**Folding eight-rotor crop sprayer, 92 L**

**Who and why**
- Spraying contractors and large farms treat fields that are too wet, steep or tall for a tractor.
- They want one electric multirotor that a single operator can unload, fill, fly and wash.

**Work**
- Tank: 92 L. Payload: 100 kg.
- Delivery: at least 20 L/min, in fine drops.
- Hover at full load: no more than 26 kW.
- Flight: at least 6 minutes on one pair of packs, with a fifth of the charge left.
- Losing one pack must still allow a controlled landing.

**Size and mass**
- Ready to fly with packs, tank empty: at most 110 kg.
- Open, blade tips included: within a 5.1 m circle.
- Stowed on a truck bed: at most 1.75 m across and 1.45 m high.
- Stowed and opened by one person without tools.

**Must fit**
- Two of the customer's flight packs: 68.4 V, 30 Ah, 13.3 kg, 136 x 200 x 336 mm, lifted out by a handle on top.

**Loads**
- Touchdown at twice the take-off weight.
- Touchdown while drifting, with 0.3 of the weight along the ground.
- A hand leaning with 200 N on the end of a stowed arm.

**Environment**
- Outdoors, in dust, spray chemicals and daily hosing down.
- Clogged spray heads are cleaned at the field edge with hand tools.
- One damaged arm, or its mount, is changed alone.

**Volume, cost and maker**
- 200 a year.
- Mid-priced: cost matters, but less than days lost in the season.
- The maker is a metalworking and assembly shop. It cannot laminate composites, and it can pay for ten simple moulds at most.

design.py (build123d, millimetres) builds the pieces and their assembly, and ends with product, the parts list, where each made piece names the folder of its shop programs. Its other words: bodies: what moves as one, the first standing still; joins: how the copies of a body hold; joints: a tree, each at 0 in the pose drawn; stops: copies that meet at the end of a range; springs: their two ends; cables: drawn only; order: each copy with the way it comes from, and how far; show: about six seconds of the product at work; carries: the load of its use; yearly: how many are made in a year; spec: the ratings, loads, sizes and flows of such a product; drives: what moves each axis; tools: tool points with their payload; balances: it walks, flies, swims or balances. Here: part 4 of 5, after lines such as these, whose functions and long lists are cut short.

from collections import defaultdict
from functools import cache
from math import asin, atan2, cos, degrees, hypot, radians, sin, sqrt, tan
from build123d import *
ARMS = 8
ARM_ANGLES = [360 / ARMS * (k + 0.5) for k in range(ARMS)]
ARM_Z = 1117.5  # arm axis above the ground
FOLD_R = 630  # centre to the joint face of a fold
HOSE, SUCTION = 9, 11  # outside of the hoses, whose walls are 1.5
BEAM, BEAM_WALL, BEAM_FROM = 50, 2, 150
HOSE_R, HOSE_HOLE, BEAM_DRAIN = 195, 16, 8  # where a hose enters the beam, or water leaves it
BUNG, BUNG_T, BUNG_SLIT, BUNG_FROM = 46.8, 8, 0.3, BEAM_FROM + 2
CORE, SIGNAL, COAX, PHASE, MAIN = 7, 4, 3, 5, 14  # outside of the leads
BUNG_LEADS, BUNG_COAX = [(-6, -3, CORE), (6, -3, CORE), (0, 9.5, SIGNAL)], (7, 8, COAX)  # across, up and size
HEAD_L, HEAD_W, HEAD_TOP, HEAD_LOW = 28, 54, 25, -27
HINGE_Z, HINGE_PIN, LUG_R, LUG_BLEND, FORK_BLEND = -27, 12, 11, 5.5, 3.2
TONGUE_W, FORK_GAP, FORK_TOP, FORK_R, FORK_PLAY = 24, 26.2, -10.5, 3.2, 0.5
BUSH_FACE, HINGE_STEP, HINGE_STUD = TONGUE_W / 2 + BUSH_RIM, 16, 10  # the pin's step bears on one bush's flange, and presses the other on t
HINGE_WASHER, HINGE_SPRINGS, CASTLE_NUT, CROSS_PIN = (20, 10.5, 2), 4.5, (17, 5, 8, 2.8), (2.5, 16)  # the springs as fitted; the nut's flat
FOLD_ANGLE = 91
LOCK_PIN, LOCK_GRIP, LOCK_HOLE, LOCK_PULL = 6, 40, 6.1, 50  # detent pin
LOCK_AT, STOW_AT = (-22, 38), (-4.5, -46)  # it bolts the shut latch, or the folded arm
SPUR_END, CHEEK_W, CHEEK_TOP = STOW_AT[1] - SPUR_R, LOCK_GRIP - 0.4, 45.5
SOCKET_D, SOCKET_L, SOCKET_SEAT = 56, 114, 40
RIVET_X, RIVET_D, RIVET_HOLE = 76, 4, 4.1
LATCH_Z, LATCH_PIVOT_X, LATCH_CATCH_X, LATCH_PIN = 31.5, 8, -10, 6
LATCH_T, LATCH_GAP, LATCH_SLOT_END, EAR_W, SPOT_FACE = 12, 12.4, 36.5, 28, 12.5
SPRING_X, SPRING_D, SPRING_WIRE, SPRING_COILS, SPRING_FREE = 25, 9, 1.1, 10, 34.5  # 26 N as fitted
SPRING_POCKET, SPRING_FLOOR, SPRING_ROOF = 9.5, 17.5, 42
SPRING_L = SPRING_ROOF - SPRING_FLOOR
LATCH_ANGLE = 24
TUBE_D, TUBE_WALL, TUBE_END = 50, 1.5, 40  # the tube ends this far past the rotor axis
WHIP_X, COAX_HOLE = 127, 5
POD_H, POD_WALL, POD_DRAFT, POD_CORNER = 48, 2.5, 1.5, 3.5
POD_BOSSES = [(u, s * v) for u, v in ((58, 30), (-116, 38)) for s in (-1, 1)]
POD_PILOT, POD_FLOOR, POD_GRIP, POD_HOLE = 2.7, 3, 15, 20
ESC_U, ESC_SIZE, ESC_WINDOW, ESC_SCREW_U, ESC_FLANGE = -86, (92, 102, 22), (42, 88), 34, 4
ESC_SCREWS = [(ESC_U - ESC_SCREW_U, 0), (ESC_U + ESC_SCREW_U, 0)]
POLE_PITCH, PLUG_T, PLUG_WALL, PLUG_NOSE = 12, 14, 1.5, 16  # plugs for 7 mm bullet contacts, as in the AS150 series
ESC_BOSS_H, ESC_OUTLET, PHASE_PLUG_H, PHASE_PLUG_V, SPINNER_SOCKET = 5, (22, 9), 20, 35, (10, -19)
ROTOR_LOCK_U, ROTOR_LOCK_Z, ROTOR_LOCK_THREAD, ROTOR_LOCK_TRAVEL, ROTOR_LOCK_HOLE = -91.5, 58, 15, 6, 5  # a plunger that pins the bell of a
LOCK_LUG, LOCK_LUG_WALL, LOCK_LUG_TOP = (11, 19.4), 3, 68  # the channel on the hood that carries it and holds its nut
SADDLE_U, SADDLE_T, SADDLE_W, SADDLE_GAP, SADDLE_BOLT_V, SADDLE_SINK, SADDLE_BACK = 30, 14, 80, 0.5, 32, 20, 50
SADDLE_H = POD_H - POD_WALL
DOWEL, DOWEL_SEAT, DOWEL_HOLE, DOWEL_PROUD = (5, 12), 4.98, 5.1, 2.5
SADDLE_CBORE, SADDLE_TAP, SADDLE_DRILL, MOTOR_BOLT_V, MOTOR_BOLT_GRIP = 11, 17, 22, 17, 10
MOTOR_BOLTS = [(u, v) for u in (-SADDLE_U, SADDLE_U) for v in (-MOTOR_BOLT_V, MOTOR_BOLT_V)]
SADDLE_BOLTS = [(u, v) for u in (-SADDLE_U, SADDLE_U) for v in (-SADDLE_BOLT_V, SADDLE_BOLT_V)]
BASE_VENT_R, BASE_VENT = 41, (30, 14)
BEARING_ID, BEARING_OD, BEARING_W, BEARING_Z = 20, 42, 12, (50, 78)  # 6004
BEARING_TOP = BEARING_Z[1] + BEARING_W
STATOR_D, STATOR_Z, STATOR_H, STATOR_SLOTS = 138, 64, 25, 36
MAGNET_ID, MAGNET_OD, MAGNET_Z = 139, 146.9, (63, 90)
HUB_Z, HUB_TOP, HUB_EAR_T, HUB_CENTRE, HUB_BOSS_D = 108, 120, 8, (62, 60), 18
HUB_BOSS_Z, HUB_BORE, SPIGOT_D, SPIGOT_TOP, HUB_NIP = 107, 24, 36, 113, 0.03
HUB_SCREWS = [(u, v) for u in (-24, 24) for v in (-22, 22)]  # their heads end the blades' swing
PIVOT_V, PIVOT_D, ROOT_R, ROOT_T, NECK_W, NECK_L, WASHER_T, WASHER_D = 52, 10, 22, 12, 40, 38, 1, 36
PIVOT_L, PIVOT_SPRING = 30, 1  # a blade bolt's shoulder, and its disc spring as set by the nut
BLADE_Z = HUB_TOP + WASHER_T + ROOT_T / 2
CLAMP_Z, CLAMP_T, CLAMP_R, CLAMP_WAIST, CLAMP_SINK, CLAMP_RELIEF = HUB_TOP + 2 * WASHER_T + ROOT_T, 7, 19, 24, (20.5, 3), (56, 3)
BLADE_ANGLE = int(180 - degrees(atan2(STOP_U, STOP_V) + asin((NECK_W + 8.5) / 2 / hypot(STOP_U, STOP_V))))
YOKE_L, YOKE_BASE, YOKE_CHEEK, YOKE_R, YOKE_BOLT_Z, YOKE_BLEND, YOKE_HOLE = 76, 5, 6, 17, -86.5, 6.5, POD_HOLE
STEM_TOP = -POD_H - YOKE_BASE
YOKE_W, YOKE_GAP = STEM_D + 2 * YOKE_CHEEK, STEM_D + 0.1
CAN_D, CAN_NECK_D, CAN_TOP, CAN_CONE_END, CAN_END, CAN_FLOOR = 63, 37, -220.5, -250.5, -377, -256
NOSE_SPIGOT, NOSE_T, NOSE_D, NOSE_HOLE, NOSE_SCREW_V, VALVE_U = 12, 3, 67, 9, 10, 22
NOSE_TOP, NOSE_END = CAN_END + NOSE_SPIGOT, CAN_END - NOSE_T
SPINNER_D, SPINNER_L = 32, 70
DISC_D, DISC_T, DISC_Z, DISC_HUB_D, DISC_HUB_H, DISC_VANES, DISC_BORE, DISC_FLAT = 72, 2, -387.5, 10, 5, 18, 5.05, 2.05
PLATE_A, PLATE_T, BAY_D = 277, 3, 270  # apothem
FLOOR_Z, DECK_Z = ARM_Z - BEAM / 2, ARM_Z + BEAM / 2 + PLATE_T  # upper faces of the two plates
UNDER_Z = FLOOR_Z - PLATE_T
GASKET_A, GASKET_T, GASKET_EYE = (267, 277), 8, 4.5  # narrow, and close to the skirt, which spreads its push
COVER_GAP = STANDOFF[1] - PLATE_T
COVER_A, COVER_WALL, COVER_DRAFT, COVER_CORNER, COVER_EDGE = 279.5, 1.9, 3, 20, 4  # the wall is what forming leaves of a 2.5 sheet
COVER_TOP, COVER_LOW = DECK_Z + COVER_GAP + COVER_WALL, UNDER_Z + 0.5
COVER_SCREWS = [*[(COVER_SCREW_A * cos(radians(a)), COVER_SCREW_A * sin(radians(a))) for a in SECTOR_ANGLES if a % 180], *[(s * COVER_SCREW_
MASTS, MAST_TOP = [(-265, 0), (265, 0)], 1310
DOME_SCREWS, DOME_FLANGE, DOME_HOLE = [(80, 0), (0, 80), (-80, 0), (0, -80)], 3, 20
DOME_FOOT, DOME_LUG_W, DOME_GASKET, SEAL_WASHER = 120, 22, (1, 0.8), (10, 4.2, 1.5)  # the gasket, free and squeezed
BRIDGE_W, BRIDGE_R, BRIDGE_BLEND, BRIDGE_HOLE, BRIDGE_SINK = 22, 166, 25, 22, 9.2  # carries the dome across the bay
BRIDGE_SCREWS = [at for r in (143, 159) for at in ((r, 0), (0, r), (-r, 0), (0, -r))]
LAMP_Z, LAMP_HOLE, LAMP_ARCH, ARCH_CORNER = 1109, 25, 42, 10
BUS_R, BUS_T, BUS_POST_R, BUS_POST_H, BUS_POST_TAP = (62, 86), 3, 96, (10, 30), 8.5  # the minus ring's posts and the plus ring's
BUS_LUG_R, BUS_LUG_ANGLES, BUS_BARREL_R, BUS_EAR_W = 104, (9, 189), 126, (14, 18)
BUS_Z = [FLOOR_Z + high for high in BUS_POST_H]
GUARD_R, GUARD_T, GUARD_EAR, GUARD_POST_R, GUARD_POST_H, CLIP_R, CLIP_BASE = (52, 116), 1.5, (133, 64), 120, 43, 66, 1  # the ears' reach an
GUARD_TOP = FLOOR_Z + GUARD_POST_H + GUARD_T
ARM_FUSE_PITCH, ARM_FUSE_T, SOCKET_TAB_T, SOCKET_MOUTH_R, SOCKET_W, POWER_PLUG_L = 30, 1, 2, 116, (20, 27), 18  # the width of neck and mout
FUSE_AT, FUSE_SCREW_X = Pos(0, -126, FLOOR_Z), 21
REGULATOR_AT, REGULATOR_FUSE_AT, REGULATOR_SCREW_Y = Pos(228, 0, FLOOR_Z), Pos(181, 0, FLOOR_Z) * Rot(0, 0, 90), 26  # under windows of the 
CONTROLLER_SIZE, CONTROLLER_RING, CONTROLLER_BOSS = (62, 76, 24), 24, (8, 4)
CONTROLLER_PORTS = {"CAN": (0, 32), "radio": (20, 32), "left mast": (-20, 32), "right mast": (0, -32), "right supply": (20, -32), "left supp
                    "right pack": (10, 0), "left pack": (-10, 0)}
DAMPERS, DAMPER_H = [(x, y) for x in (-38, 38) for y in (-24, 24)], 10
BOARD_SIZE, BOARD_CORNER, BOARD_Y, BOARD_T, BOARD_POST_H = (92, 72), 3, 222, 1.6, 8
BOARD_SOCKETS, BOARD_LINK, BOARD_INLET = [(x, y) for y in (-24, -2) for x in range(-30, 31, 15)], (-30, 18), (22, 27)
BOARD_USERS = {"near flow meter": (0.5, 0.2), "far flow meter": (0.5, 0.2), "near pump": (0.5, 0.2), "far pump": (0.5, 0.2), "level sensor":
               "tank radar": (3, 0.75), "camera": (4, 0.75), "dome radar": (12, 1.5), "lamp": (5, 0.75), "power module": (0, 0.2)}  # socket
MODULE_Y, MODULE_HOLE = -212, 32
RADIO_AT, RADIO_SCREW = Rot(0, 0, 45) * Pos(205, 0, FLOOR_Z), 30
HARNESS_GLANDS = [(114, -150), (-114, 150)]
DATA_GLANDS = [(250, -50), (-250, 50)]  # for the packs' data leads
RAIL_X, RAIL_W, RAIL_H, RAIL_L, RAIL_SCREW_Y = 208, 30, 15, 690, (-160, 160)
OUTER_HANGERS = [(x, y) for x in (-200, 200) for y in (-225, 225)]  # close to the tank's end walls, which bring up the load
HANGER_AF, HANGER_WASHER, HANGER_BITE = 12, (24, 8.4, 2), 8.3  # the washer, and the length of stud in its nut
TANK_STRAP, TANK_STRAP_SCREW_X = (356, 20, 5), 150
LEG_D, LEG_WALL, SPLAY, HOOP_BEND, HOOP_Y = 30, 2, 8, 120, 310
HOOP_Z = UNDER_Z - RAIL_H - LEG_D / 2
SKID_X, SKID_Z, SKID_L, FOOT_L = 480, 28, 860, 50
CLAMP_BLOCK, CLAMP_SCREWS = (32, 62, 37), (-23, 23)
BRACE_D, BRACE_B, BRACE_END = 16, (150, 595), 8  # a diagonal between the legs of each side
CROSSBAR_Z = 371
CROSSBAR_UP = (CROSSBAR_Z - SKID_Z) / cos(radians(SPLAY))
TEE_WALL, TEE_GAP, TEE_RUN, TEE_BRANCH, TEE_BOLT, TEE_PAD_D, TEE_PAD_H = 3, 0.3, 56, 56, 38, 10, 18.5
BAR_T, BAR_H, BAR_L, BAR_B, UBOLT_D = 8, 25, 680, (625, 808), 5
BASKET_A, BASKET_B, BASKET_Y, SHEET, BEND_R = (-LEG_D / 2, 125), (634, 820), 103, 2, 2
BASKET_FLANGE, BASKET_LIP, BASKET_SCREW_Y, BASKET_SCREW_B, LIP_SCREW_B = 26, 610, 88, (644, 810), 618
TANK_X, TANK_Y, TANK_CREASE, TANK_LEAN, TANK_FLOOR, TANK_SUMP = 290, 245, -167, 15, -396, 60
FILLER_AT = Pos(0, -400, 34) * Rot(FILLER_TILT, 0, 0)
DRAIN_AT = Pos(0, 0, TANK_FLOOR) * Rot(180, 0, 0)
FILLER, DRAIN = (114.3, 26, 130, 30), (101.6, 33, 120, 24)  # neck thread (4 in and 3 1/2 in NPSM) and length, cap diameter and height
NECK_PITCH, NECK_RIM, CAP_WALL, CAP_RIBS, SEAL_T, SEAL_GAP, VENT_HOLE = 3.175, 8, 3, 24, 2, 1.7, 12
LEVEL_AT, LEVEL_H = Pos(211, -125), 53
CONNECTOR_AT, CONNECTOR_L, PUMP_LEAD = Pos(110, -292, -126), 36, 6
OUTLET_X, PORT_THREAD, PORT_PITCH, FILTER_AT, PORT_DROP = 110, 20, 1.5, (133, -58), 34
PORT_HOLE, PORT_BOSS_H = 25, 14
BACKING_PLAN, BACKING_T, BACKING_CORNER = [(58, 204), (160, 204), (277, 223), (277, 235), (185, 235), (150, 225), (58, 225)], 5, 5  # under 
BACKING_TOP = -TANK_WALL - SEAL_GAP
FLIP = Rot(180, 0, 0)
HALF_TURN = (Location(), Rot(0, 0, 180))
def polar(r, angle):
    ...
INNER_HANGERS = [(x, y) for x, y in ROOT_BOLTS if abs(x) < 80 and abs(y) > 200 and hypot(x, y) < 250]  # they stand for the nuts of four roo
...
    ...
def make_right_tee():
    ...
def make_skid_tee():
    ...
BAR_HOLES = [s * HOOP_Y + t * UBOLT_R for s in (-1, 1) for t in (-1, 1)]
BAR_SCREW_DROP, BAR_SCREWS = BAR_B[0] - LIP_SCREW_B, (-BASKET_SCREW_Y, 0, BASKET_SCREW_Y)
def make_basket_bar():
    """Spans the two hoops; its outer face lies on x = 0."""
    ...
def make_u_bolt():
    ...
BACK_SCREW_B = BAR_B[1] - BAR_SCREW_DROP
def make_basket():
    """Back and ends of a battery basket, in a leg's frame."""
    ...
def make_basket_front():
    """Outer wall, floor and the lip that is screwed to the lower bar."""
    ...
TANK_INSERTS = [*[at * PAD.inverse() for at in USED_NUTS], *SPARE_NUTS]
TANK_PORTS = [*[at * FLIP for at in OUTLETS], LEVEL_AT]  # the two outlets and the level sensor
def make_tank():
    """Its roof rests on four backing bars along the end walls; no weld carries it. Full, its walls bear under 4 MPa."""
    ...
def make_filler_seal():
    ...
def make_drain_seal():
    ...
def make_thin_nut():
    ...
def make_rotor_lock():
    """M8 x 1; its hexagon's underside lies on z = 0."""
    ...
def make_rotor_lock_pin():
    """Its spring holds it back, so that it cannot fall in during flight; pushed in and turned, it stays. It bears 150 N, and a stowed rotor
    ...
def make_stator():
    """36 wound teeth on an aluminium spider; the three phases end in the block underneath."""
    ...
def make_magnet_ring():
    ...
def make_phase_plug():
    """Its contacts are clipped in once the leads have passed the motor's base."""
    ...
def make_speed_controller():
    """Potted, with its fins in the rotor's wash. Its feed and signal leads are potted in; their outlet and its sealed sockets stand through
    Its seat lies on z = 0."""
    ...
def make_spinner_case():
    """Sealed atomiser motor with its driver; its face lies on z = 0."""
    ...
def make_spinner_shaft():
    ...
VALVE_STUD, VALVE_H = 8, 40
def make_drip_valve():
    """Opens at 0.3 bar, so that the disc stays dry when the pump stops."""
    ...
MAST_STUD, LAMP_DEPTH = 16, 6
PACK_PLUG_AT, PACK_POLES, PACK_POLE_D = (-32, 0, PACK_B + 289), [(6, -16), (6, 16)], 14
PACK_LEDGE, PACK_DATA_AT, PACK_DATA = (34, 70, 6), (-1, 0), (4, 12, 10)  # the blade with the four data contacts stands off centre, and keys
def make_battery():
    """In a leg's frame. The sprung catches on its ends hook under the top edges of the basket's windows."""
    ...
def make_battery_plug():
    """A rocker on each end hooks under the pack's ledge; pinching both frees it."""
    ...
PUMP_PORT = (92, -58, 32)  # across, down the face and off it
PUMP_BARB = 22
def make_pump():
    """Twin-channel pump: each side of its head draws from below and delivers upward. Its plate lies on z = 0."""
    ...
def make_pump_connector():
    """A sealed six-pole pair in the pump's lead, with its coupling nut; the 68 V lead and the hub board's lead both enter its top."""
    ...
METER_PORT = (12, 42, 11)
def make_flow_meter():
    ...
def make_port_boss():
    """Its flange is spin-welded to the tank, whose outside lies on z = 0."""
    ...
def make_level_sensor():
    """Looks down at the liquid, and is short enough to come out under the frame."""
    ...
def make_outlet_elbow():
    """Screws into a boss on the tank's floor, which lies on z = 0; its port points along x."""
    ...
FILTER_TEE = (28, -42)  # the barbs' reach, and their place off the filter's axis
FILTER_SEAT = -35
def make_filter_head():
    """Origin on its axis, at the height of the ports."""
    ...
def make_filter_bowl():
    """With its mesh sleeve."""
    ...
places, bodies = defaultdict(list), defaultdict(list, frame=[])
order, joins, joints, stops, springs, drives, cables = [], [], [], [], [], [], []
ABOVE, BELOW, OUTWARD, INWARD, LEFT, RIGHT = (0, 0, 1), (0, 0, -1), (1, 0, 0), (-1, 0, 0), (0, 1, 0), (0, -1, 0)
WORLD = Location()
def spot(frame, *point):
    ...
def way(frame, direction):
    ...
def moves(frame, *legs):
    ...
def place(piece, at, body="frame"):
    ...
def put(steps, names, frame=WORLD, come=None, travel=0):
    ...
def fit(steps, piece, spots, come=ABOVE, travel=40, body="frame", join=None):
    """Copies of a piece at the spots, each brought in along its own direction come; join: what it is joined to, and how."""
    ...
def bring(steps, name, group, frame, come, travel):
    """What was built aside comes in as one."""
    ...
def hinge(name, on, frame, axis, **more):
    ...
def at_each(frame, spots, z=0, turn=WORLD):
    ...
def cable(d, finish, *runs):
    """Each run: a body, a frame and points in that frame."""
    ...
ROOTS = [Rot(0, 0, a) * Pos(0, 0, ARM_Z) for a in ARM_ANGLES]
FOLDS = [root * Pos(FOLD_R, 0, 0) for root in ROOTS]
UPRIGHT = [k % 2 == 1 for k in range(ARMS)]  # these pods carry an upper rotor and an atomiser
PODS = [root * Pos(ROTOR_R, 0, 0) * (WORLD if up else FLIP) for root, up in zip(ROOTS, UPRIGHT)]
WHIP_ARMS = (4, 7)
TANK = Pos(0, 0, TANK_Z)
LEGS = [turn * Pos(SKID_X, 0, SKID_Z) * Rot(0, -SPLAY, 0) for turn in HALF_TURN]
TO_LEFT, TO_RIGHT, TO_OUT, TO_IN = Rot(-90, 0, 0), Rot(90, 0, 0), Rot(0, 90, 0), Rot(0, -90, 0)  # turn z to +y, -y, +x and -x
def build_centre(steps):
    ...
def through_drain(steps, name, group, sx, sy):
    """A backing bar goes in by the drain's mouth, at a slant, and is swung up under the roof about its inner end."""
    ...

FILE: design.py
def build_tank(steps):
    group = []
    tank = fit(group, "Tank", TANK)
    for (sx, sy), quarter in zip(((1, 1), (-1, -1), (1, -1), (-1, 1)), (*HALF_TURN, FLIP, Rot(0, 180, 0))):
        unit, middle = [], TANK * Pos(0, 0, BACKING_TOP - BACKING_T / 2)
        bar = fit(unit, "Backing bar", middle * quarter)
        fit(unit, "Backing nut", at_each(middle, [(sx * x, sy * y) for x, y in BACKING_HOLES], -BACKING_T / 2, FLIP), travel=10, join=(bar, "weld"))
        put(unit, [place("Backing gasket", TANK * Pos(0, 0, BACKING_TOP + SEAL_T / 2) * quarter)], WORLD, ABOVE, 10)
        through_drain(group, bar.lower(), unit, sx, sy)
    fit(group, "Tank strap", at_each(TANK, [(0, -STRAP_Y), (0, STRAP_Y)]))
    fit(group, "Strap screw", at_each(TANK, STRAP_SCREWS, TANK_STRAP[2]))
    fit(group, "Hanger washer", at_each(TANK, OUTER_HANGERS), travel=10)
    fit(group, "Outer hanger", at_each(TANK, OUTER_HANGERS, HANGER_WASHER[2]))
    fit(group, "Inner hanger", at_each(TANK, INNER_HANGERS, TANK_STRAP[2]))
    fit(group, "Tank insert", [TANK * at for at in TANK_INSERTS], travel=25, join=(tank, "weld"))
    fit(group, "Filler neck", TANK * FILLER_AT, join=(tank, "weld"))
    fit(group, "Drain neck", TANK * DRAIN_AT, join=(tank, "weld"))
    fit(group, "Port boss", [TANK * at for at in TANK_PORTS], travel=15, join=(tank, "weld"))
    fit(group, "Level sensor", TANK * LEVEL_AT * Pos(0, 0, PORT_BOSS_H), travel=25)
    fit(group, "Pump", [TANK * at for at in PUMP_PLACES])
    fit(group, "Pump connector", [TANK * turn * CONNECTOR_AT for turn in HALF_TURN], travel=10)
    fit(group, "Flow meter", [TANK * at for at in METER_PLACES])
    fit(group, "Tank radar", TANK * RADAR_AT)
    fit(group, "Tank screw", [TANK * at * Pos(0, 0, 3) for at in USED_NUTS])
    for turn, outlet in zip(HALF_TURN, OUTLETS):
        strainer, at = [], TANK * turn * Pos(*FILTER_AT, TANK_FLOOR - PORT_DROP)
        elbow = fit(strainer, "Outlet elbow", TANK * outlet * Rot(0, 0, PORT_ANGLE))
        fit(strainer, "Filter head", at, (*polar(1, PORT_ANGLE), 0), 20)
        bring(group, "strainer " + elbow[-1], strainer, WORLD, BELOW, 30)
        fit(group, "Filter bowl", at * Pos(0, 0, FILTER_SEAT), BELOW, 20)
    fit(group, "Drain seal", TANK * DRAIN_AT * Pos(0, 0, DRAIN[1] + SEAL_GAP - SEAL_T))
    fit(group, "Drain cap", TANK * DRAIN_AT * Pos(0, 0, DRAIN[1] + SEAL_GAP))
    bring(steps, "tank", group, WORLD, BELOW, 130)
    fit(steps, "Outer hanger screw", at_each(WORLD, OUTER_HANGERS, UNDER_Z), travel=80)
    fit(steps, "Inner hanger screw", at_each(WORLD, INNER_HANGERS, DECK_Z), travel=80)


def tee_joint(steps, frame, halves, lean, hoop):
    """Two half shells about the frame's xy plane: they grip the hoop, and a bolt pins each tube."""
    for half, turn in zip(halves, (WORLD, Rot(0, 180, 0))):
        fit(steps, half, frame * turn, join=(hoop, "clamp"))
    fit(steps, "Tee bolt", at_each(frame, tee_bolts(lean), TEE_PAD_H), travel=50)
    fit(steps, "Gear nut", at_each(frame, tee_bolts(lean), -TEE_PAD_H, FLIP), travel=15)


def build_gear(steps):
    hoops = []
    for turn in HALF_TURN:
        group, here = [], turn * Pos(0, -HOOP_Y)
        hoops.append(hoop := fit(group, "Hoop", here))
        for side, leg, b in zip(HALF_TURN, LEGS, BRACE_B):
            fit(group, "Brace collar", here * leg * Pos(0, 0, b) * side, BELOW, b + 20, join=(hoop, "clamp"))
        bring(steps, hoop.lower(), group, turn, RIGHT, 220)
        blocks = at_each(turn, [(-RAIL_X, -HOOP_Y), (RAIL_X, -HOOP_Y)], HOOP_Z)
        fit(steps, "Hoop clamp", blocks, BELOW, 35, join=(hoop, "clamp"))
        fit(steps, "Clamp screw", [block * Pos(0, y, LEG_D / 2 - CLAMP_BLOCK[2]) * FLIP for block in blocks for y in CLAMP_SCREWS], travel=52)
        fit(steps, "Crossbar", turn * Pos(0, -HOOP_Y, CROSSBAR_Z), RIGHT)
        for side in HALF_TURN:
            frame = turn * Pos(0, -HOOP_Y) * side * Pos(on_leg(CROSSBAR_UP)) * Rot(0, -90 - SPLAY, 0) * TO_RIGHT
            tee_joint(steps, frame, ("Right tee half", "Left tee half"), -SPLAY, hoop)
    for leg, near in zip(LEGS, (hoops, hoops[::-1])):
        group = []
        skid = fit(group, "Skid", leg * Pos(0, -SKID_L / 2) * TO_LEFT)
        fit(group, "Skid sleeve", [leg * turn * Pos(0, SKID_L / 2 - FOOT_L - 4) * TO_LEFT for turn in HALF_TURN], travel=80, join=(skid, "press"))
        bring(steps, "skid " + skid[-1], group, leg, BELOW, 40)
        for y, hoop in zip((-HOOP_Y, HOOP_Y), near):
            tee_joint(steps, leg * Pos(0, y) * TO_OUT * Rot(0, 0, 90), ("Skid tee half",) * 2, 0, hoop)
        brace = leg * Pos(0, 0, sum(BRACE_B) / 2) * Rot(degrees(atan2(BRACE_RISE, BRACE_RUN)), 0, 0)
        put(steps, [place("Brace", brace)], leg, ABOVE, 40)
        pins = [leg * Pos(0, s * BRACE_RUN / 2, b) for s, b in zip((-1, 1), BRACE_B)]
        fit(steps, "Brace bolt", [at * Pos(COLLAR_W / 2, 0) * TO_OUT for at in pins])
        fit(steps, "Gear nut", [at * Pos(-COLLAR_W / 2, 0) * TO_IN for at in pins], travel=15)
        for b in BAR_B:
            fit(steps, "Basket bar", leg * Pos(BASKET_A[0], 0, b), INWARD, 15)
            for y, hoop in zip((-HOOP_Y, HOOP_Y), near):
                fit(steps, "U-bolt", leg * Pos(0, y, b), OUTWARD, 60, join=(hoop, "clamp"))
            fit(steps, "Gear nut", [leg * Pos(BASKET_A[0] - BAR_T, y, b) * TO_IN for y in BAR_HOLES], travel=12)
        group, sides = [], (-BASKET_SCREW_Y, BASKET_SCREW_Y)
        corners = [leg * Pos(BASKET_A[1], y, b) for y in sides for b in BASKET_SCREW_B]
        basket = fit(group, "Basket", leg)
        studs = [place("Basket stud", at * Pos(-SHEET, 0) * TO_OUT) for at in corners]
        group.append({"put": studs, "path": moves(leg, (-15, 0, 0), (0, 0, 190))})
        joins.extend([stud, basket, "press"] for stud in studs)
        bring(steps, "basket " + basket[-1], group, leg, OUTWARD, 40)
        fit(steps, "Basket screw", [leg * Pos(BASKET_A[0] + SHEET, y, BACK_SCREW_B) * TO_OUT for y in sides], travel=15)
        fit(steps, "Key screw", leg * Pos(BASKET_A[0] + SHEET, 0, BACK_SCREW_B) * TO_OUT, travel=15)
        fit(steps, "Basket front", leg, OUTWARD, 150)
        fit(steps, "Basket screw", [leg * Pos(BASKET_A[0] + SHEET, y, LIP_SCREW_B) * TO_OUT for y in BAR_SCREWS], travel=15)
        fit(steps, "Gear nut", [at * Pos(SHEET, 0) * TO_OUT for at in corners], travel=15)


def build_motor(k, pod, arm, rotor):
    steps, turning = [], []
    base = fit(steps, "Motor base", pod, body=arm)
    races = []
    for z in BEARING_Z:
        if races:
            fit(steps, "Bearing spacer", pod * Pos(0, 0, BEARING_Z[0] + BEARING_W), body=arm)
            fit(steps, "Race spacer", pod * Pos(0, 0, BEARING_Z[0] + BEARING_W), body=rotor)
        outer, inner = put(steps, [place("Bearing outer ring", pod * Pos(0, 0, z), arm), place("Bearing inner ring", pod * Pos(0, 0, z), rotor)], pod, ABOVE, 50)
        joins.append([outer, base, "press"])
        races.append(inner)
    fit(steps, "Bore circlip", pod * Pos(0, 0, BEARING_TOP + 0.05), travel=10, body=arm, join=(base, "snap"))
    stator = fit(steps, "Stator", pod, body=arm, join=(base, "glue"))
    bell = fit(turning, "Motor bell", pod, body=rotor)
    magnets = fit(turning, "Magnet ring", pod * Pos(0, 0, MAGNET_Z[0]), BELOW, body=rotor, join=(bell, "glue"))
    shaft = fit(turning, "Motor shaft", pod, travel=70, body=rotor, join=(bell, "press"))
    joins.extend([race, shaft, "press"] for race in races)
    bring(steps, f"bell {k}", turning, pod, ABOVE, 60)
    fit(steps, "Shaft circlip", pod * Pos(0, 0, BEARING_Z[0] - 1.25), BELOW, 10, rotor, (shaft, "snap"))
    hinge(rotor, arm, pod, ABOVE)
    drives.append({"joint": rotor, "by": [stator, magnets], "rated": 18, "peak": 32, "speed": 2400 * 6})
    return steps


def build_propeller(steps, k, pod, rotor, up):
    group, folds, floor = [], [], CLAMP_Z + CLAMP_T - CLAMP_SINK[1]
    fit(group, "Rotor hub", pod, body=rotor)
    pivots = [pod * turn * Pos(0, PIVOT_V) for turn in HALF_TURN]
    fit(group, "Blade washer", [at * Pos(0, 0, HUB_TOP) for at in pivots], body=rotor)
    for side, at in zip("ab", pivots):
        name = f"blade {k}{side}"
        wing = fit(group, "Upper blade" if up else "Lower blade", at * Pos(0, 0, BLADE_Z) * Rot(0, 0 if up else 180, 0), ABOVE if up else BELOW, body=name)
        hinge(name, rotor, at * Pos(0, 0, BLADE_Z), ABOVE, range=[-BLADE_ANGLE, BLADE_ANGLE])
        folds.append((joints[-1], wing))
    for (joint, wing), washer in zip(folds, fit(group, "Blade washer", [at * Pos(0, 0, CLAMP_Z - WASHER_T) for at in pivots], body=rotor)):
        joint["holds_by"] = [washer, wing]
    fit(group, "Blade clamp", pod, body=rotor)
    fit(group, "Disc spring", [at * Pos(0, 0, floor) for at in pivots], body=rotor)
    fit(group, "Blade bolt", [at * Pos(0, 0, floor + PIVOT_SPRING - PIVOT_L) for at in pivots], travel=50, body=rotor)
    fit(group, "Blade nut", [at * Pos(0, 0, HUB_BOSS_Z) * FLIP for at in pivots], travel=15, body=rotor)
    bring(steps, f"propeller {k}", group, pod, ABOVE, 40)
    posts = fit(steps, "Hub screw", at_each(pod, HUB_SCREWS, HUB_TOP), body=rotor)
    for (joint, wing), near in zip(folds, ((posts[1], posts[3]), (posts[2], posts[0]))):
        stops.extend({"joint": joint["name"], "at": end, "between": [wing, post]} for end, post in zip((BLADE_ANGLE, -BLADE_ANGLE), near))


def build_atomiser(steps, k, pod, arm):
    group, inner, disc = [], [], f"disc {k}"
    fit(group, "Atomiser housing", pod, body=arm)
    fit(group, "Atomiser stem", pod, body=arm)  # run in with sealant, which locks the thread
    bring(steps, f"atomiser {k}", group, pod, BELOW, 60)
    fit(steps, "Stem screw", [pod * turn * Pos(0, YOKE_W / 2, YOKE_BOLT_Z) * TO_LEFT for turn in HALF_TURN], travel=20, body=arm)
    fit(inner, "Atomiser nose", pod, body=arm)
    face = pod * Pos(0, 0, NOSE_TOP)
    fit(inner, "Drip valve", face * Pos(VALVE_U, 0) * Rot(0, 0, 30), travel=15, body=arm)
    unit = put(inner, [place("Atomiser motor", face, arm), place("Atomiser shaft", face, disc)], pod, ABOVE, 75)
    fit(inner, "Jet plate", pod, BELOW, 20, arm)
    fit(inner, "Atomiser screw", at_each(pod, [(0, -NOSE_SCREW_V), (0, NOSE_SCREW_V)], NOSE_END, FLIP), body=arm)
    wheel, at = [], pod * Pos(0, 0, DISC_Z)
    fit(wheel, "Atomiser disc", at, body=disc, join=(fit(wheel, "Disc hub", at, body=disc), "overmould"))
    bring(inner, f"wheel {k}", wheel, pod, BELOW, 40)
    fit(inner, "Disc nut", pod * Pos(0, 0, DISC_Z) * FLIP, body=disc)
    bring(steps, f"spinner {k}", inner, pod, BELOW, 95)  # hose and lead are joined first, on their slack
    fit(steps, "Nose screw", [pod * at for at in CAN_HOLES[0][0]], travel=15, body=arm)
    hinge(disc, arm, face, ABOVE)
    drives.append({"joint": disc, "by": unit, "rated": 0.2, "peak": 0.3, "speed": 15000 * 6})


def stowed(k):
    """What is done before an arm comes down: its rotor is pinned, its blades are swung in along it, its lock pin is drawn, and its latch is lifted."""
    return {f"rotor lock {k}": ROTOR_LOCK_TRAVEL, f"blade {k}a": 92, f"blade {k}b": -92, f"lock {k}": LOCK_PULL, f"latch {k}": LATCH_ANGLE}


def build_arm(steps, k, fold, pod, up, catch):
    group, arm, rotor, latch = [], f"arm {k}", f"rotor {k}", f"latch {k}"
    axle, pivot = fold * Pos(0, 0, HINGE_Z), fold * Pos(LATCH_PIVOT_X, 0, LATCH_Z)
    hinge(arm, "frame", axle, LEFT, range=[0, FOLD_ANGLE], after=stowed(k))
    fold_joint = joints[-1]
    socket = fit(group, "Arm socket", fold, body=arm)
    fit(group, "Hinge bush", [axle * turn * Pos(0, TONGUE_W / 2) * TO_LEFT for turn in HALF_TURN], body=arm, join=(socket, "press"))
    tube = fit(group, "Arm tube", pod, OUTWARD, 90, arm, (socket, "glue"))
    fit(group, "Tube rivet", [fold * Pos(RIVET_X, 0) * turn * Pos(0, SOCKET_D / 2) * TO_LEFT for turn in HALF_TURN], body=arm, join=(socket, "stake"))
    if k - 1 in WHIP_ARMS:
        fit(group, "Whip antenna", fold * Pos(WHIP_X, 0), OUTWARD, 900, arm, (tube, "clamp"))
    fit(group, "Lead grommet", at_each(pod, [(ESC_U, 0), (0, 0)][:1 + up]), BELOW, 15, arm, (tube, "snap"))
    saddles = [(-SADDLE_U, 0), (SADDLE_U, 0)]
    motor = build_motor(k, pod, arm, rotor)
    hood, plunger, park = [], pod * Pos(ROTOR_LOCK_U, 0, ROTOR_LOCK_Z) * TO_IN, f"rotor lock {k}"
    fit(hood, "Pod hood", pod, body=arm)
    fit(hood, "Rotor lock nut", plunger * Pos(0, 0, -LOCK_LUG_WALL) * FLIP, travel=20, body=arm)
    bolt = put(hood, [place("Rotor lock", plunger, arm), place("Rotor lock pin", plunger, park)], plunger, ABOVE, 20)
    joints.append({"name": park, "type": "slide", "on": arm, "moves": park, "at": spot(plunger, 0, 0, 0), "axis": way(plunger, BELOW), "range": [0, ROTOR_LOCK_TRAVEL], "holds_by": bolt})
    bring(motor, f"hood {k}", hood, pod, BELOW, 30)
    for at in at_each(pod, saddles):
        half = []
        saddle = fit(half, "Motor saddle", at, body=arm, join=(tube, "clamp"))
        fit(half, "Saddle dowel", at * Pos(0, 0, TUBE_D / 2 - DOWEL_PROUD), BELOW, 15, arm, (saddle, "press"))
        bring(motor, saddle.lower(), half, pod, BELOW, 60)
    fit(motor, "Motor bolt", at_each(pod, MOTOR_BOLTS, SADDLE_H - MOTOR_BOLT_GRIP, FLIP), travel=70, body=arm)
    bring(group, f"motor {k}", motor, pod, ABOVE, 40)
    fit(group, "Saddle cap", at_each(pod, saddles, turn=FLIP), body=arm, join=(tube, "clamp"))
    fit(group, "Saddle bolt", at_each(pod, SADDLE_BOLTS, SADDLE_SINK - SADDLE_H, FLIP), travel=70, body=arm)
    fit(group, "Pod tray", pod * FLIP, travel=60, body=arm)
    fit(group, "Pod screw", at_each(pod, POD_BOSSES, -POD_FLOOR, FLIP), travel=70, body=arm)
    unit, seat = [], pod * Pos(ESC_U, 0, -POD_H)  # its leads are drawn through the tube, and the phases are plugged outside the pod, on their slack
    controller = fit(unit, "Speed controller", seat * FLIP, body=arm)
    fit(unit, "Phase plug", seat * Pos(0, PHASE_PLUG_V, ESC_BOSS_H), travel=20, body=arm, join=(controller, "press"))
    bring(group, f"controller {k}", unit, pod, BELOW, 40)
    fit(group, "Pod screw", at_each(pod, ESC_SCREWS, -POD_H - ESC_FLANGE, FLIP), body=arm)
    if up:
        yoke = fit(group, "Atomiser yoke", pod, BELOW, body=arm)
        fit(group, "Yoke screw", at_each(pod, saddles, STEM_TOP, FLIP), travel=60, body=arm)
        fit(group, "Yoke grommet", pod * Pos(0, 0, STEM_TOP) * FLIP, travel=60, body=arm, join=(yoke, "snap"))
        build_atomiser(group, k, pod, arm)
    else:
        fit(group, "Tray screw", at_each(pod, saddles, -POD_H, FLIP), body=arm)
        fit(group, "Blind grommet", pod * Pos(0, 0, -POD_H) * FLIP, travel=10, body=arm)
    build_propeller(group, k, pod, rotor, up)
    bring(steps, f"boom {k}", group, fold, OUTWARD, 40)
    pin = fit(steps, "Hinge pin", axle * Pos(0, BUSH_FACE) * TO_LEFT, travel=HEAD_W + 20)
    stud = lambda depth: axle * Pos(0, BUSH_FACE - depth) * TO_RIGHT
    fit(steps, "Hinge washer", stud(HINGE_GRIP), travel=20)
    fit(steps, "Hinge springs", stud(HINGE_NUT_AT - HINGE_SPRINGS), travel=20)
    fit(steps, "Hinge nut", stud(HINGE_NUT_AT) * Rot(0, 0, 30), travel=15)
    fit(steps, "Cross pin", stud(-CROSS_PIN_Z) * TO_OUT * Pos(0, 0, -CROSS_PIN[1] / 2), travel=20, join=(pin, "press"))
    seat, eye, lock = fold * Pos(SPRING_X, 0, SPRING_FLOOR), fold * Pos(LOCK_AT[0], CHEEK_W / 2, LOCK_AT[1]) * TO_LEFT, f"lock {k}"
    spring = fit(steps, "Latch spring", seat, body=arm)
    lever = fit(steps, "Latch lever", fold * TO_RIGHT, LEFT, body=latch)
    fit(steps, "Latch pin", pivot * Pos(0, EAR_W / 2) * TO_LEFT, travel=EAR_W + 10, body=arm)
    fit(steps, "Latch clip", pivot * Pos(0, -EAR_W / 2 - PIN_END_PLAY - 0.05) * TO_RIGHT, LEFT, 15, arm)
    put(steps, [place("Lock pin", eye, lock), place("Lock ring", eye, lock)], eye, ABOVE, LOCK_PULL)
    joints.append({"name": lock, "type": "slide", "on": "frame", "moves": lock, "at": spot(eye, 0, 0, 0), "axis": way(eye, ABOVE), "range": [0, LOCK_PULL], "loose": True})
    hinge(latch, arm, pivot, LEFT, range=[0, LATCH_ANGLE], after={lock: LOCK_PULL})
    springs.append({"copy": spring, "from": [arm, spot(seat, 0, 0, 0)], "to": [latch, spot(seat, 0, 0, SPRING_L)]})
    fold_joint["holds_by"] = [lever, catch]
    stops.extend([{"joint": arm, "at": end, "between": [socket, f"Knuckle-{k}"]} for end in (0, FOLD_ANGLE)]
                 + [{"joint": latch, "at": 0, "between": [lever, catch]}, {"joint": latch, "at": LATCH_ANGLE, "between": [lever, socket]}])


def close_up(steps):
    group, top = [], Pos(0, 0, COVER_TOP)
    fit(steps, "Cover gasket", Pos(0, 0, DECK_Z + (COVER_GAP - GASKET_T) / 2))
    fit(steps, "Radar bridge", Pos(0, 0, DECK_Z), travel=20)
    fit(steps, "Bridge screw", at_each(WORLD, BRIDGE_SCREWS, DECK_Z + COVER_GAP - (BRIDGE_SINK - 8.96) / 2), travel=15)
    fit(group, "Cover", Pos(0, 0, COVER_LOW))
    fit(group, "Mast", at_each(top, MASTS))
    fit(group, "Mast nut", at_each(top, MASTS, -COVER_WALL, FLIP))
    bring(steps, "lid", group, WORLD, ABOVE, 80)  # masts and dome are plugged in first, on the loops of their leads
    seat = top * Pos(0, 0, DOME_GASKET[1])
    fit(steps, "Radar gasket", top * Pos(0, 0, (DOME_GASKET[1] - DOME_GASKET[0]) / 2), travel=10)
    fit(steps, "Dome radar", seat)
    for piece, spots in (("Cover screw", at_each(top, COVER_SCREWS)), ("Dome screw", at_each(seat, DOME_SCREWS, DOME_FLANGE))):
        fit(steps, "Sealing washer", spots, travel=10)
        fit(steps, piece, [at * Pos(0, 0, SEAL_WASHER[2]) for at in spots])
    mouth = TANK * FILLER_AT * Pos(0, 0, FILLER[1] + SEAL_GAP)
    fit(steps, "Filler seal", mouth * Pos(0, 0, -SEAL_T))
    put(steps, [place("Filler cap", mouth), place("Vent valve", mouth * Pos(0, 0, CAP_WALL))], mouth, ABOVE, 40)
    for n, leg in enumerate(LEGS, 1):
        pack = place("Battery", leg)
        joins.append([pack, f"Basket-{n}", "snap"])
        steps.append({"put": [pack], "path": moves(leg, (0, 0, 190), (300, 0, 0))})
        fit(steps, "Battery plug", leg * Pos(*PACK_PLUG_AT), travel=25, join=(pack, "snap"))


catch_pins = build_centre(order)
build_tank(order)
build_gear(order)
for n in range(ARMS):
    build_arm(order, n + 1, FOLDS[n], PODS[n], UPRIGHT[n], catch_pins[n])
close_up(order)

# ================================================================ cables and hoses
# 68.4 V: two packs in parallel, each by its 500 A fuse, 400 A plug and 50 mm2 leads to the busbars; pulling both plugs isolates the aircraft.
#   Each pack reports its current, charge, cell voltages and temperature to a CAN port of its own on the flight controller, by four contacts in its latching plug.
#   Atomiser motors: from their own drivers, on the fused 8 A output of the controller in the same pod.
#   Power module: from the busbars through a 15 A fuse. Pumps: from their own drivers, on its two fused 3 A outputs. The 68 V pair
#   and the hub board's 12 V, CANH, CANL and ground meet in a six-pole connector, and go on in one lead.
# 12 V for flight, 1.2 A: two regulators, each on its own 2 A fuse; either one carries the flight controller, and through it the radio.
#   Each arm has its own PWM lead from the flight controller, to an opto input that takes no supply; its third core sets the atomiser's speed.
#   Coaxial leads join the flight controller to the masts, and the radio to the whips. The camera's video goes to the radio by Ethernet.
# 12 V for the payload, 2.3 A: power module to hub board (5 A fuse), and through a resettable fuse for each socket to both radars, both flow meters,
#   the level sensor, the camera, the lamp and the signal side of both pumps. Their leads carry a 250 kbit/s CAN pair, on which the flight controller sets
#   the pumps' speed; it is a star of short leads, terminated with 60 ohms on the board. No fault on this rail or bus reaches the flight rail or the rotors.
# There are no brakes or encoders. The hand controller's guarded cut stops every drive, and each driver stops when its signal ends.
# Each arm's leads lie in one braided sleeve through the fold. The sleeve, ring terminals and signal plugs are not drawn
COIL_X, COIL_R, COIL_PITCH = 220, 16, 160
RUBBER, TUBING = "black rubber", "#eeeeee plastic"
LANES, BAY_Z = (92, 97, 102, 107, 112), 1136  # signal leads run on the bus guard, and leave it under the deck
ON_Z, OVER_Z = GUARD_TOP + SIGNAL / 2 + 0.1, GUARD_TOP + 1.5 * SIGNAL + 0.2  # those that run outward lie on it; those that run round it lie on them
BOARD_TOP = FLOOR_Z + BOARD_POST_H + BOARD_T
CONTROLLER_TOP = FLOOR_Z + DAMPER_H + CONTROLLER_SIZE[2] + CONTROLLER_BOSS[1]
SOCKET_OF = dict(zip(BOARD_USERS, BOARD_SOCKETS), link=BOARD_LINK, inlet=BOARD_INLET)


def round_bay(start, end, lane, last_z=BAY_Z, z=OVER_Z):
    """In from the direction start, the short way round the guard, and out toward end."""
    sweep_angle = 180 - (start - end + 180) % 360
    count, lead = int(abs(sweep_angle) // 20), 3 if sweep_angle > 0 else -3
    run = [(*polar(LANES[lane], start + sweep_angle * (n + 1) / (count + 1)), z) for n in range(count)]
    return [(*polar(BEAM_FROM, start), BAY_Z), (*polar(130, start + lead), ON_Z + 1), *run, (*polar(130, end - 2 * lead), ON_Z + 1), (*polar(BEAM_FROM - 4, end), last_z)]


def from_hub(user, end=None, lane=0, z=OVER_Z):
    x, y = SOCKET_OF[user]
    rise = [(x, BOARD_Y + y, BOARD_TOP), (x, BOARD_Y + y, BOARD_TOP + 18), (0.8 * x, BOARD_Y + y - 17, BAY_Z - 1)]
    return "frame", WORLD, *rise, *(round_bay(90, end, lane, BAY_Z - 1, z) if end is not None else [(0, BEAM_FROM, BAY_Z)])


def from_controller(port, toward, aside=0):
    """Up from its socket, over the motors' leads, and out on the guard."""
    (x, y), out = port, Rot(0, 0, toward)
    ex, ey, _ = spot(out, LANES[0] - 6, aside, 0)
    share = 14 / hypot(ex - x, ey - y)
    rise = [(x + (ex - x) * share * part, y + (ey - y) * share * part, z) for part, z in ((0, CONTROLLER_TOP), (0.25, ON_Z), (1, OVER_Z - 0.3), (1.6, OVER_Z - 0.3))]
    return "frame", WORLD, *rise, (ex, ey, ON_Z + 0.5), spot(out, GUARD_EAR[0] + 2, aside, ON_Z)


def loop(x, y, z, r, start):
    """A level turn of slack, so that the cover can be lifted and its plugs reached."""
    return [(x + polar(r, start + 45 * n)[0], y + polar(r, start + 45 * n)[1], z + 0.6 * n) for n in range(9)]


def through_bung(k, v, z):
    return "frame", ROOTS[k], (BUNG_FROM - 3, v, z), (BUNG_FROM + BUNG_T / 2, v, z), (BUNG_FROM + BUNG_T + 3, v, z)


def along_arm(k, v, z, aside, phase, start=BEAM_FROM + 45):
    run = [(start, z), (300, z), (360, aside), (495, aside), (550, z), (FOLD_R - 14, z)]
    coil = [(COIL_X + COIL_PITCH * n / 6, *polar(COIL_R, phase + 60 * n)) for n in range(16)]
    return ("frame", ROOTS[k], *[(r, v, h) for r, h in run]), (f"arm {k + 1}", FOLDS[k], (16, v, z), (SOCKET_L - 20, v, z), *coil)


def down_gland(turn, across, along):
    """Through one hole of a harness gland's insert."""
    x, y = HARNESS_GLANDS[0][0] + across, HARNESS_GLANDS[0][1] + along
    return "frame", turn, (0.95 * x, 0.9 * y, FLOOR_Z + 36), (x, y, FLOOR_Z + 16), (x, y, FLOOR_Z + 4), (x, y, UNDER_Z - 22), (x, y, UNDER_Z - 31)


for n, (angle, root, pod) in enumerate(zip(ARM_ANGLES, ROOTS, PODS)):
    limb, over = f"arm {n + 1}", 1 if UPRIGHT[n] else -1
    plugs, phases = [ESC_BOSS_H + high - POD_H for high in (ESC_OUTLET[1], PHASE_PLUG_H)]
    for side, (across, up, _) in zip((-1, 1), BUNG_LEADS):
        v = -side * over
        cable(CORE, RUBBER, ("frame", root, (SOCKET_MOUTH_R + POWER_PLUG_L, POLE_PITCH / 2 * side, up)), through_bung(n, across, up), *along_arm(n, 8 * side, up, -14, 90 - 90 * side),
              (limb, pod, (-150, 8.5 * v, 2), (ESC_U - 28, 7 * v, 4), (ESC_U - 5, 5 * v, -6), (ESC_U + 2, 4.5 * v, -26), (ESC_U + 2, 4.5 * v, plugs)))
    across, up, _ = BUNG_LEADS[2]
    clipped = GUARD_TOP + CLIP_BASE + SIGNAL / 2
    run = [(CONTROLLER_RING, CONTROLLER_TOP), (CONTROLLER_RING + 3.5, clipped - 2.5), (40, clipped), (CLIP_R - 7, clipped), (CLIP_R + 7, clipped), (LANES[0], ON_Z), (GUARD_R[1], ON_Z + 0.2), (134, ARM_Z + up + 6)]
    cable(SIGNAL, RUBBER, ("frame", Rot(0, 0, angle), *[(r, 0, z) for r, z in run]), through_bung(n, across, up), *along_arm(n, across, up, 14, 90),
          (limb, pod, (-150, 0, -6), (ESC_U - 22, 0, -4), (ESC_U - 8, 0, -17), (ESC_U - 6.5, 0, -28), (ESC_U - 6.5, 0, plugs)))
    for lead in (-6, 0, 6):
        u = ESC_U + POLE_PITCH * lead / 6
        cable(PHASE, RUBBER, (limb, pod, (u, PHASE_PLUG_V, phases), (u - 2, PHASE_PLUG_V + 1, -10), (u - 2, 39, 8 - lead), (ESC_U + 17 + lead, 43, 22 - lead),
                              (-50, 46, 12 - lead), (-32, 49, 10 - lead), (lead - 6, 45, 24 - lead / 2), (lead, BASE_VENT_R, SADDLE_H), (lead, BASE_VENT_R, STATOR_Z - 5)))
    if UPRIGHT[n]:
        u, v = ESC_U + SPINNER_SOCKET[0], SPINNER_SOCKET[1]
        cable(SIGNAL, RUBBER, (limb, pod, (u, v, plugs), (u + 1, v - 5, -23), (u + 14, -42, -8), (-30, -48, -14), (-12, -36, -24), (-6, -12, -32), (-4.8, -1, -43), (-4.8, 0, -57), (-6, 0, YOKE_BOLT_Z),
                               (-6, 0, STEM_END), (-6, 0, NOSE_TOP + SPINNER_L)))
    if n in WHIP_ARMS:
        snake = [(300 + 40 * m, 14 * (-1) ** m, 19) for m in range(6)]  # the slack for the fold
        across, up, _ = BUNG_COAX
        cable(COAX, RUBBER, ("frame", RADIO_AT, (-20, 0, 8), (-36, 0, 18)), ("frame", WORLD, *round_bay(45, angle, 4)[:-2]), ("frame", root, (124, across + 6, up + 13), (138, across + 2, up + 3)), through_bung(n, across, up),
              ("frame", root, (270, 8, 12), *snake, (545, 7, 10), (FOLD_R - 14, 7, 8)),
              (limb, FOLDS[n], (16, 7, 8), (WHIP_X - 20, 7, 8), (WHIP_X - 5, 12, 5), (WHIP_X, 21, 0.5), (WHIP_X, TUBE_D / 2, 0)))

LUG_TOPS = [z + BUS_T + 3 for z in BUS_Z]
for turn, leg, pump, meter, end, hand, sector, (near, far) in zip(HALF_TURN, LEGS, PUMP_PLACES, METER_PLACES, ("near", "far"), ("right", "left"), (-45, 135), ((7, 5), (3, 1))):
    for side, lug_z in zip((1, -1), BUS_Z):
        x, y = polar(BUS_BARREL_R, side * BUS_LUG_ANGLES[0])
        top = PACK_PLUG_AT[2] + 40
        cable(MAIN, RUBBER, ("frame", leg, (PACK_PLUG_AT[0], 16 * side, top), (PACK_PLUG_AT[0], 16 * side, top + 15)),
              ("frame", turn, (296, y, 1011), (268, y, 1020), (x + 44, y, 1018), (x + 13, y, 1030), (x, y, 1058), (x, y, 1066), (x, y, 1080), (x, y, lug_z + BUS_T - 16)))
    x, y = DATA_GLANDS[0]
    cable(SIGNAL, RUBBER, from_controller(CONTROLLER_PORTS[f"{hand} pack"], sector + 45, -12),
          ("frame", turn, (160, -22, BAY_Z), (205, -44, 1128), (x - 9, y, 1119), (x, y, FLOOR_Z + 10), (x, y, FLOOR_Z + 5), (x, y, UNDER_Z - 20), (x, y, UNDER_Z - 25), (x + 6, y + 9, 1046), (274, -14, 1037), (298, 0, 1022)),
          ("frame", leg, (PACK_PLUG_AT[0] + PACK_DATA_AT[0], 0, top + 15), (PACK_PLUG_AT[0] + PACK_DATA_AT[0], 0, top)))
    x, y = polar(BUS_LUG_R + 9, BUS_LUG_ANGLES[0])
    cable(COAX, RUBBER, ("frame", turn, (x, -y, LUG_TOPS[1]), (x + 12, -y, LUG_TOPS[1] + 3), (x + 50, -12, 1126)), ("frame", turn * REGULATOR_FUSE_AT, (-9, 2, 22), (-9, 0, 12)))
    cable(COAX, RUBBER, ("frame", turn * REGULATOR_FUSE_AT, (9, 0, 12), (9, -4, 22)), ("frame", turn * REGULATOR_AT, (-27, 6, 27), (-13, 3, 22), (-10, 3, 14)))
    cable(COAX, RUBBER, ("frame", turn, (x, y, LUG_TOPS[0]), (x + 12, y, LUG_TOPS[0] + 7)), ("frame", turn * REGULATOR_AT, (-30, 16, 29), (-13, 12, 23), (-10, 12, 14)))
    cable(SIGNAL, RUBBER, from_controller(CONTROLLER_PORTS[f"{hand} supply"], sector + 45, 4), ("frame", turn * REGULATOR_AT, (-60, 2, 43), (-14, -8, 38), (5, -10, 26), (8, -10, 14)))
    cable(COAX, RUBBER, from_controller(CONTROLLER_PORTS[f"{hand} mast"], sector + 45, -4),
          ("frame", turn, (160, -10, BAY_Z), *loop(215, 0, 1126, 36, 270), (250, -14, 1122), (MASTS[1][0] - 2, -3, 1126), (MASTS[1][0], 0, COVER_TOP - MAST_STUD)))
    here, head, gauge = TANK * turn, TANK * pump * Pos(0, *PUMP_PORT[1:]), TANK * meter * Pos(0, 0, METER_PORT[2])
    tee = here * Pos(FILTER_AT[0], FILTER_AT[1] + FILTER_TEE[1], TANK_FLOOR - PORT_DROP)
    for side, bight, climb, k, cross in ((1, [(215, -110, -428), (268, -160, -410)], [(262, -276, -205), (185, -276, -105), (143, -268, -28)], near, [(145, -88, 24), (174, -72, 70)]),
                                         (-1, [(72, -116, -429), (66, -162, -420), (88, -208, -392)], [(106, -276, -180), (112, -268, -28)], far, [(104, -90, 26), (76, -106, 66), (10, -156, 84), (-42, -174, 86), (-66, -179, 96)])):
        barb, port = side * PUMP_PORT[0], side * METER_PORT[0]
        cable(SUCTION, TUBING, ("frame", tee, (side * FILTER_TEE[0], 0, 0), (side * (FILTER_TEE[0] + 6), 0, 0)), ("frame", here, *bight), ("frame", head, (barb, -PUMP_BARB - 12, 0), (barb, -PUMP_BARB, 0)))
        cable(HOSE, TUBING, ("frame", head, (barb, PUMP_BARB, 0), (barb, PUMP_BARB + 20, 0)), ("frame", here, *climb), ("frame", gauge, (port, -97, -9), (port, -70, 1), (port, -METER_PORT[1], 0)))
        cable(HOSE, TUBING, ("frame", gauge, (port, METER_PORT[1], 0), (port, METER_PORT[1] + 6, 0)), ("frame", here, *cross),
              ("frame", ROOTS[k], (HOSE_R, 0, -36), (HOSE_R, 0, -24), (HOSE_R + 9, 0, -4)), *along_arm(k, 0, 2, -14, 270, HOSE_R + 34),
              (f"arm {k + 1}", PODS[k], (-150, 0, 6), (-32, 0, 6), (-9, 0, -3), (1, 0, -26), (2.2, 0, -42), (2.4, 0, -56), (3, 0, YOKE_BOLT_Z), (5, 0, STEM_END), (10, 0, CAN_FLOOR),
               (VALVE_U, 0, NOSE_TOP + SPINNER_L + 4), (VALVE_U, 0, NOSE_TOP + VALVE_H)))
    cable(COAX, RUBBER, from_hub(f"{end} flow meter", sector, 3), down_gland(turn, 4.5, 0), ("frame", gauge, (0, 0, 36), (0, 0, 9)))
    cable(COAX, RUBBER, from_hub(f"{end} pump", sector, 2), down_gland(turn, 1.5, -4.3), ("frame", here, (111, -176, 70), (103, -256, 40), (109, -276, -20)),
          ("frame", here * CONNECTOR_AT, (0, 4.8, CONNECTOR_L + 12), (0, 4.8, CONNECTOR_L)))

for turn, pump, onward in zip(HALF_TURN, PUMP_PLACES, ([(98, -232, 1048), (82, MODULE_Y + 8, 1070), (64, MODULE_Y + 10, 1080), (47, MODULE_Y + 10, 1081)],
                                                       [(-96, 205, 1045), (-96, 0, 1050), (-92, -150, 1058), (-66, MODULE_Y + 20, 1078), (-47, MODULE_Y + 14, 1081)])):
    cable(PUMP_LEAD, RUBBER, ("frame", TANK * pump, (-27, -4, 32), (-42, 12, 37)), ("frame", TANK * turn * CONNECTOR_AT, (12, 4, -55), (0, 0, -6), (0, 0, 0), (0, 0, CONNECTOR_L), (0, 0, CONNECTOR_L + 12)),
          ("frame", TANK * turn, (109, -283, -20), (102, -262, 40)), ("frame", WORLD, *onward))
cable(6, RUBBER, from_hub("tank radar", -45, 0, OVER_Z - 1), down_gland(WORLD, -3, 1), ("frame", TANK, (106, -174, 66), (96, -250, 45), (94, -300, -50), (88, -365, -200), (64, -410, -305), (24, -414, -338)),
      ("frame", TANK * RADAR_AT, (1, -90, 13), (0, -59, 13)))
cable(COAX, RUBBER, from_hub("level sensor", -45, 1), down_gland(WORLD, 1.5, 4.3), ("frame", TANK * LEVEL_AT, (-80, -16, 78), (-45, -8, 88), (-12, -2, 92), (0, 0, 80), (0, 0, PORT_BOSS_H + LEVEL_H)))
to_camera = lambda z: ("frame", WORLD, (-102, 160, 1044 + z), (-50, 210, 1056 + z), (-44, 285, 1078 + z), (-42, 335, 1086 + z), (-36, 351, 1100 + z), (-24, 353, 1104 + z))
cable(COAX, RUBBER, from_hub("camera", 135, 4), down_gland(HALF_TURN[1], -3.6, 2.6), to_camera(0))
cable(SIGNAL, RUBBER, ("frame", RADIO_AT, (-20, -10, 8), (-36, -10, 18)), ("frame", WORLD, *round_bay(45, 135, 3)), down_gland(HALF_TURN[1], -3.4, -2.6), to_camera(4))
cable(SIGNAL, RUBBER, from_hub("dome radar"), ("frame", WORLD, (6, 128, ON_Z + 1), (24, 98, OVER_Z), *[(*polar(80, 45 - 45 * n), OVER_Z) for n in range(7)], (-22, 48, OVER_Z), (-6, 18, ON_Z + 1), (-1, 4, ON_Z + 1.5),
                                               (0, 0, COVER_TOP + DOME_GASKET[1] - 6)))
cable(SIGNAL, RUBBER, from_controller(CONTROLLER_PORTS["radio"], 45, 9), ("frame", RADIO_AT, (-52, 10, 38), (-38, 10, 16), (-20, 10, 8)))
cable(SIGNAL, RUBBER, from_hub("lamp", -90, 2), ("frame", WORLD, (0, -205, 1128), (0, -245, LAMP_Z), (0, LAMP_DEPTH - PLATE_A, LAMP_Z)))
cable(SIGNAL, RUBBER, from_controller(CONTROLLER_PORTS["CAN"], 90, 12), ("frame", WORLD, (-14, 165, BAY_Z), *from_hub("link")[-2:1:-1]))
for lane, (x, user) in enumerate(((6, "inlet"), (-6, "power module"))):
    cable(SIGNAL, RUBBER, from_hub(user, -90, lane), ("frame", WORLD, (x, MODULE_Y + 12, 1130), (x, MODULE_Y - 6, 1112), (x, MODULE_Y - 6, UNDER_Z + 8)))
(minus_x, minus_y), (plus_x, plus_y) = BUS_POSTS[0][2], BUS_POSTS[1][0]
cable(SIGNAL, RUBBER, ("frame", WORLD, (plus_x, plus_y, BUS_Z[1] + BUS_T + 2.2), (plus_x + 4, plus_y - 9, 1131), (*polar(122, -58), 1129), (*polar(130, -68), 1127), (26, -127, 1125)),
      ("frame", FUSE_AT, (12, 0, 24), (9, 0, 12)))
for x, start in ((6, ("frame", FUSE_AT, (-9, 0, 12), (-8, -6, 24), (0, -26, 29))),
                 (-6, ("frame", WORLD, (minus_x, minus_y, BUS_Z[0] + BUS_T + 2.2), (minus_x - 4, minus_y - 10, 1117), (*polar(122, -122), 1125), (*polar(132, -112), 1127), (-20, -152, 1126)))):
    cable(SIGNAL, RUBBER, start, ("frame", WORLD, (x, MODULE_Y + 22, 1121), (x, MODULE_Y + 6, 1107), (x, MODULE_Y + 6, UNDER_Z + 8)))

if __name__ == "__main__":
    assembly = Compound(children=[
        *[at * make_bottom_plate() for at in places["Bottom plate"]],  # Bottom plate
        *[at * make_top_plate() for at in places["Top plate"]],  # Top plate
        *[at * make_bay_wall() for at in places["Bay wall"]],  # Bay wall
        *[at * make_lamp_wall() for at in places["Lamp wall"]],  # Lamp wall
        *[at * make_cover() for at in places["Cover"]],  # Cover
        *[at * make_cover_gasket() for at in places["Cover gasket"]],  # Cover gasket
        *[at * make_wall_seal() for at in places["Wall seal"]],  # Wall seal
        *[at * make_radar_bridge() for at in places["Radar bridge"]],  # Radar bridge
        *[at * make_radar_gasket() for at in places["Radar gasket"]],  # Radar gasket
        *[at * make_bus_guard() for at in places["Bus guard"]],  # Bus guard
        *[at * make_busbar() for at in places["Busbar"]],  # Busbar
        *[at * make_hub_board() for at in places["Hub board"]],  # Hub board
        *[at * make_frame_rail() for at in places["Frame rail"]],  # Frame rail
        *[at * make_root_beam() for at in places["Root beam"]],  # Root beam
        *[at * make_beam_sleeve() for at in places["Beam sleeve"]],  # Beam sleeve
        *[at * make_beam_bung() for at in places["Beam bung"]],  # Beam bung
        *[at * make_antenna_bung() for at in places["Antenna bung"]],  # Antenna bung
        *[at * make_knuckle() for at in places["Knuckle"]],  # Knuckle
        *[at * make_arm_socket() for at in places["Arm socket"]],  # Arm socket
        *[at * make_hinge_pin() for at in places["Hinge pin"]],  # Hinge pin
        *[at * make_catch_pin() for at in places["Catch pin"]],  # Catch pin
        *[at * make_latch_pin() for at in places["Latch pin"]],  # Latch pin
        *[at * make_latch_lever() for at in places["Latch lever"]],  # Latch lever
        *[at * make_latch_spring() for at in places["Latch spring"]],  # Latch spring
        *[at * make_arm_tube() for at in places["Arm tube"]],  # Arm tube
        *[at * make_motor_saddle() for at in places["Motor saddle"]],  # Motor saddle
        *[at * make_saddle_cap() for at in places["Saddle cap"]],  # Saddle cap
        *[at * make_pod_hood() for at in places["Pod hood"]],  # Pod hood
        *[at * make_pod_tray() for at in places["Pod tray"]],  # Pod tray
        *[at * make_motor_base() for at in places["Motor base"]],  # Motor base
        *[at * make_bearing_spacer() for at in places["Bearing spacer"]],  # Bearing spacer
        *[at * make_race_spacer() for at in places["Race spacer"]],  # Race spacer
        *[at * make_motor_bell() for at in places["Motor bell"]],  # Motor bell
        *[at * make_motor_shaft() for at in places["Motor shaft"]],  # Motor shaft
        *[at * make_rotor_hub() for at in places["Rotor hub"]],  # Rotor hub
        *[at * make_blade_clamp() for at in places["Blade clamp"]],  # Blade clamp
        *[at * make_atomiser_yoke() for at in places["Atomiser yoke"]],  # Atomiser yoke
        *[at * make_atomiser_stem() for at in places["Atomiser stem"]],  # Atomiser stem
        *[at * make_atomiser_housing() for at in places["Atomiser housing"]],  # Atomiser housing
        *[at * make_atomiser_nose() for at in places["Atomiser nose"]],  # Atomiser nose
        *[at * make_jet_plate() for at in places["Jet plate"]],  # Jet plate
        *[at * make_atomiser_disc() for at in places["Atomiser disc"]],  # Atomiser disc
        *[at * make_disc_hub() for at in places["Disc hub"]],  # Disc hub
        *[at * make_hoop() for at in places["Hoop"]],  # Hoop
        *[at * make_hoop_clamp() for at in places["Hoop clamp"]],  # Hoop clamp
        *[at * make_crossbar() for at in places["Crossbar"]],  # Crossbar
        *[at * make_brace() for at in places["Brace"]],  # Brace
        *[at * make_brace_collar() for at in places["Brace collar"]],  # Brace collar
        *[at * make_skid() for at in places["Skid"]],  # Skid
        *[at * make_skid_sleeve() for at in places["Skid sleeve"]],  # Skid sleeve
        *[at * make_left_tee() for at in places["Left tee half"]],  # Left tee half
        *[at * make_right_tee() for at in places["Right tee half"]],  # Right tee half
        *[at * make_skid_tee() for at in places["Skid tee half"]],  # Skid tee half
        *[at * make_basket_bar() for at in places["Basket bar"]],  # Basket bar
        *[at * make_u_bolt() for at in places["U-bolt"]],  # U-bolt
        *[at * make_basket() for at in places["Basket"]],  # Basket
        *[at * make_basket_front() for at in places["Basket front"]],  # Basket front
        *[at * make_tank() for at in places["Tank"]],  # Tank
        *[at * make_tank_strap() for at in places["Tank strap"]],  # Tank strap
        *[at * make_backing_bar() for at in places["Backing bar"]],  # Backing bar
        *[at * make_backing_gasket() for at in places["Backing gasket"]],  # Backing gasket
        *[at * make_filler_seal() for at in places["Filler seal"]],  # Filler seal
        *[at * make_drain_seal() for at in places["Drain seal"]],  # Drain seal
        *[at * make_outer_hanger() for at in places["Outer hanger"]],  # Outer hanger
        *[at * make_inner_hanger() for at in places["Inner hanger"]],  # Inner hanger
        *[at * make_upper_blade() for at in places["Upper blade"]],  # Upper blade
        *[at * make_lower_blade() for at in places["Lower blade"]],  # Lower blade
        *[at * make_stator() for at in places["Stator"]],  # Stator
        *[at * make_magnet_ring() for at in places["Magnet ring"]],  # Magnet ring
        *[at * make_speed_controller() for at in places["Speed controller"]],  # Speed controller
        *[at * make_rotor_lock() for at in places["Rotor lock"]],  # Rotor lock
        *[at * make_rotor_lock_pin() for at in places["Rotor lock pin"]],  # Rotor lock pin
        *[at * make_thin_nut() for at in places["Rotor lock nut"]],  # Rotor lock nut
        *[at * make_phase_plug() for at in places["Phase plug"]],  # Phase plug
        *[at * make_spinner_case() for at in places["Atomiser motor"]],  # Atomiser motor
        *[at * make_spinner_shaft() for at in places["Atomiser shaft"]],  # Atomiser shaft
        *[at * make_drip_valve() for at in places["Drip valve"]],  # Drip valve
        *[at * make_battery() for at in places["Battery"]],  # Battery
        *[at * make_battery_plug() for at in places["Battery plug"]],  # Battery plug
        *[at * make_pump() for at in places["Pump"]],  # Pump
        *[at * make_pump_connector() for at in places["Pump connector"]],  # Pump connector
        *[at * make_flow_meter() for at in places["Flow meter"]],  # Flow meter
        *[at * make_level_sensor() for at in places["Level sensor"]],  # Level sensor
        *[at * make_port_boss() for at in places["Port boss"]],  # Port boss
        *[at * make_outlet_elbow() for at in places["Outlet elbow"]],  # Outlet elbow
        *[at * make_filter_head() for at in places["Filter head"]],  # Filter head
        *[at * make_filter_bowl() for at in places["Filter bowl"]],  # Filter bowl
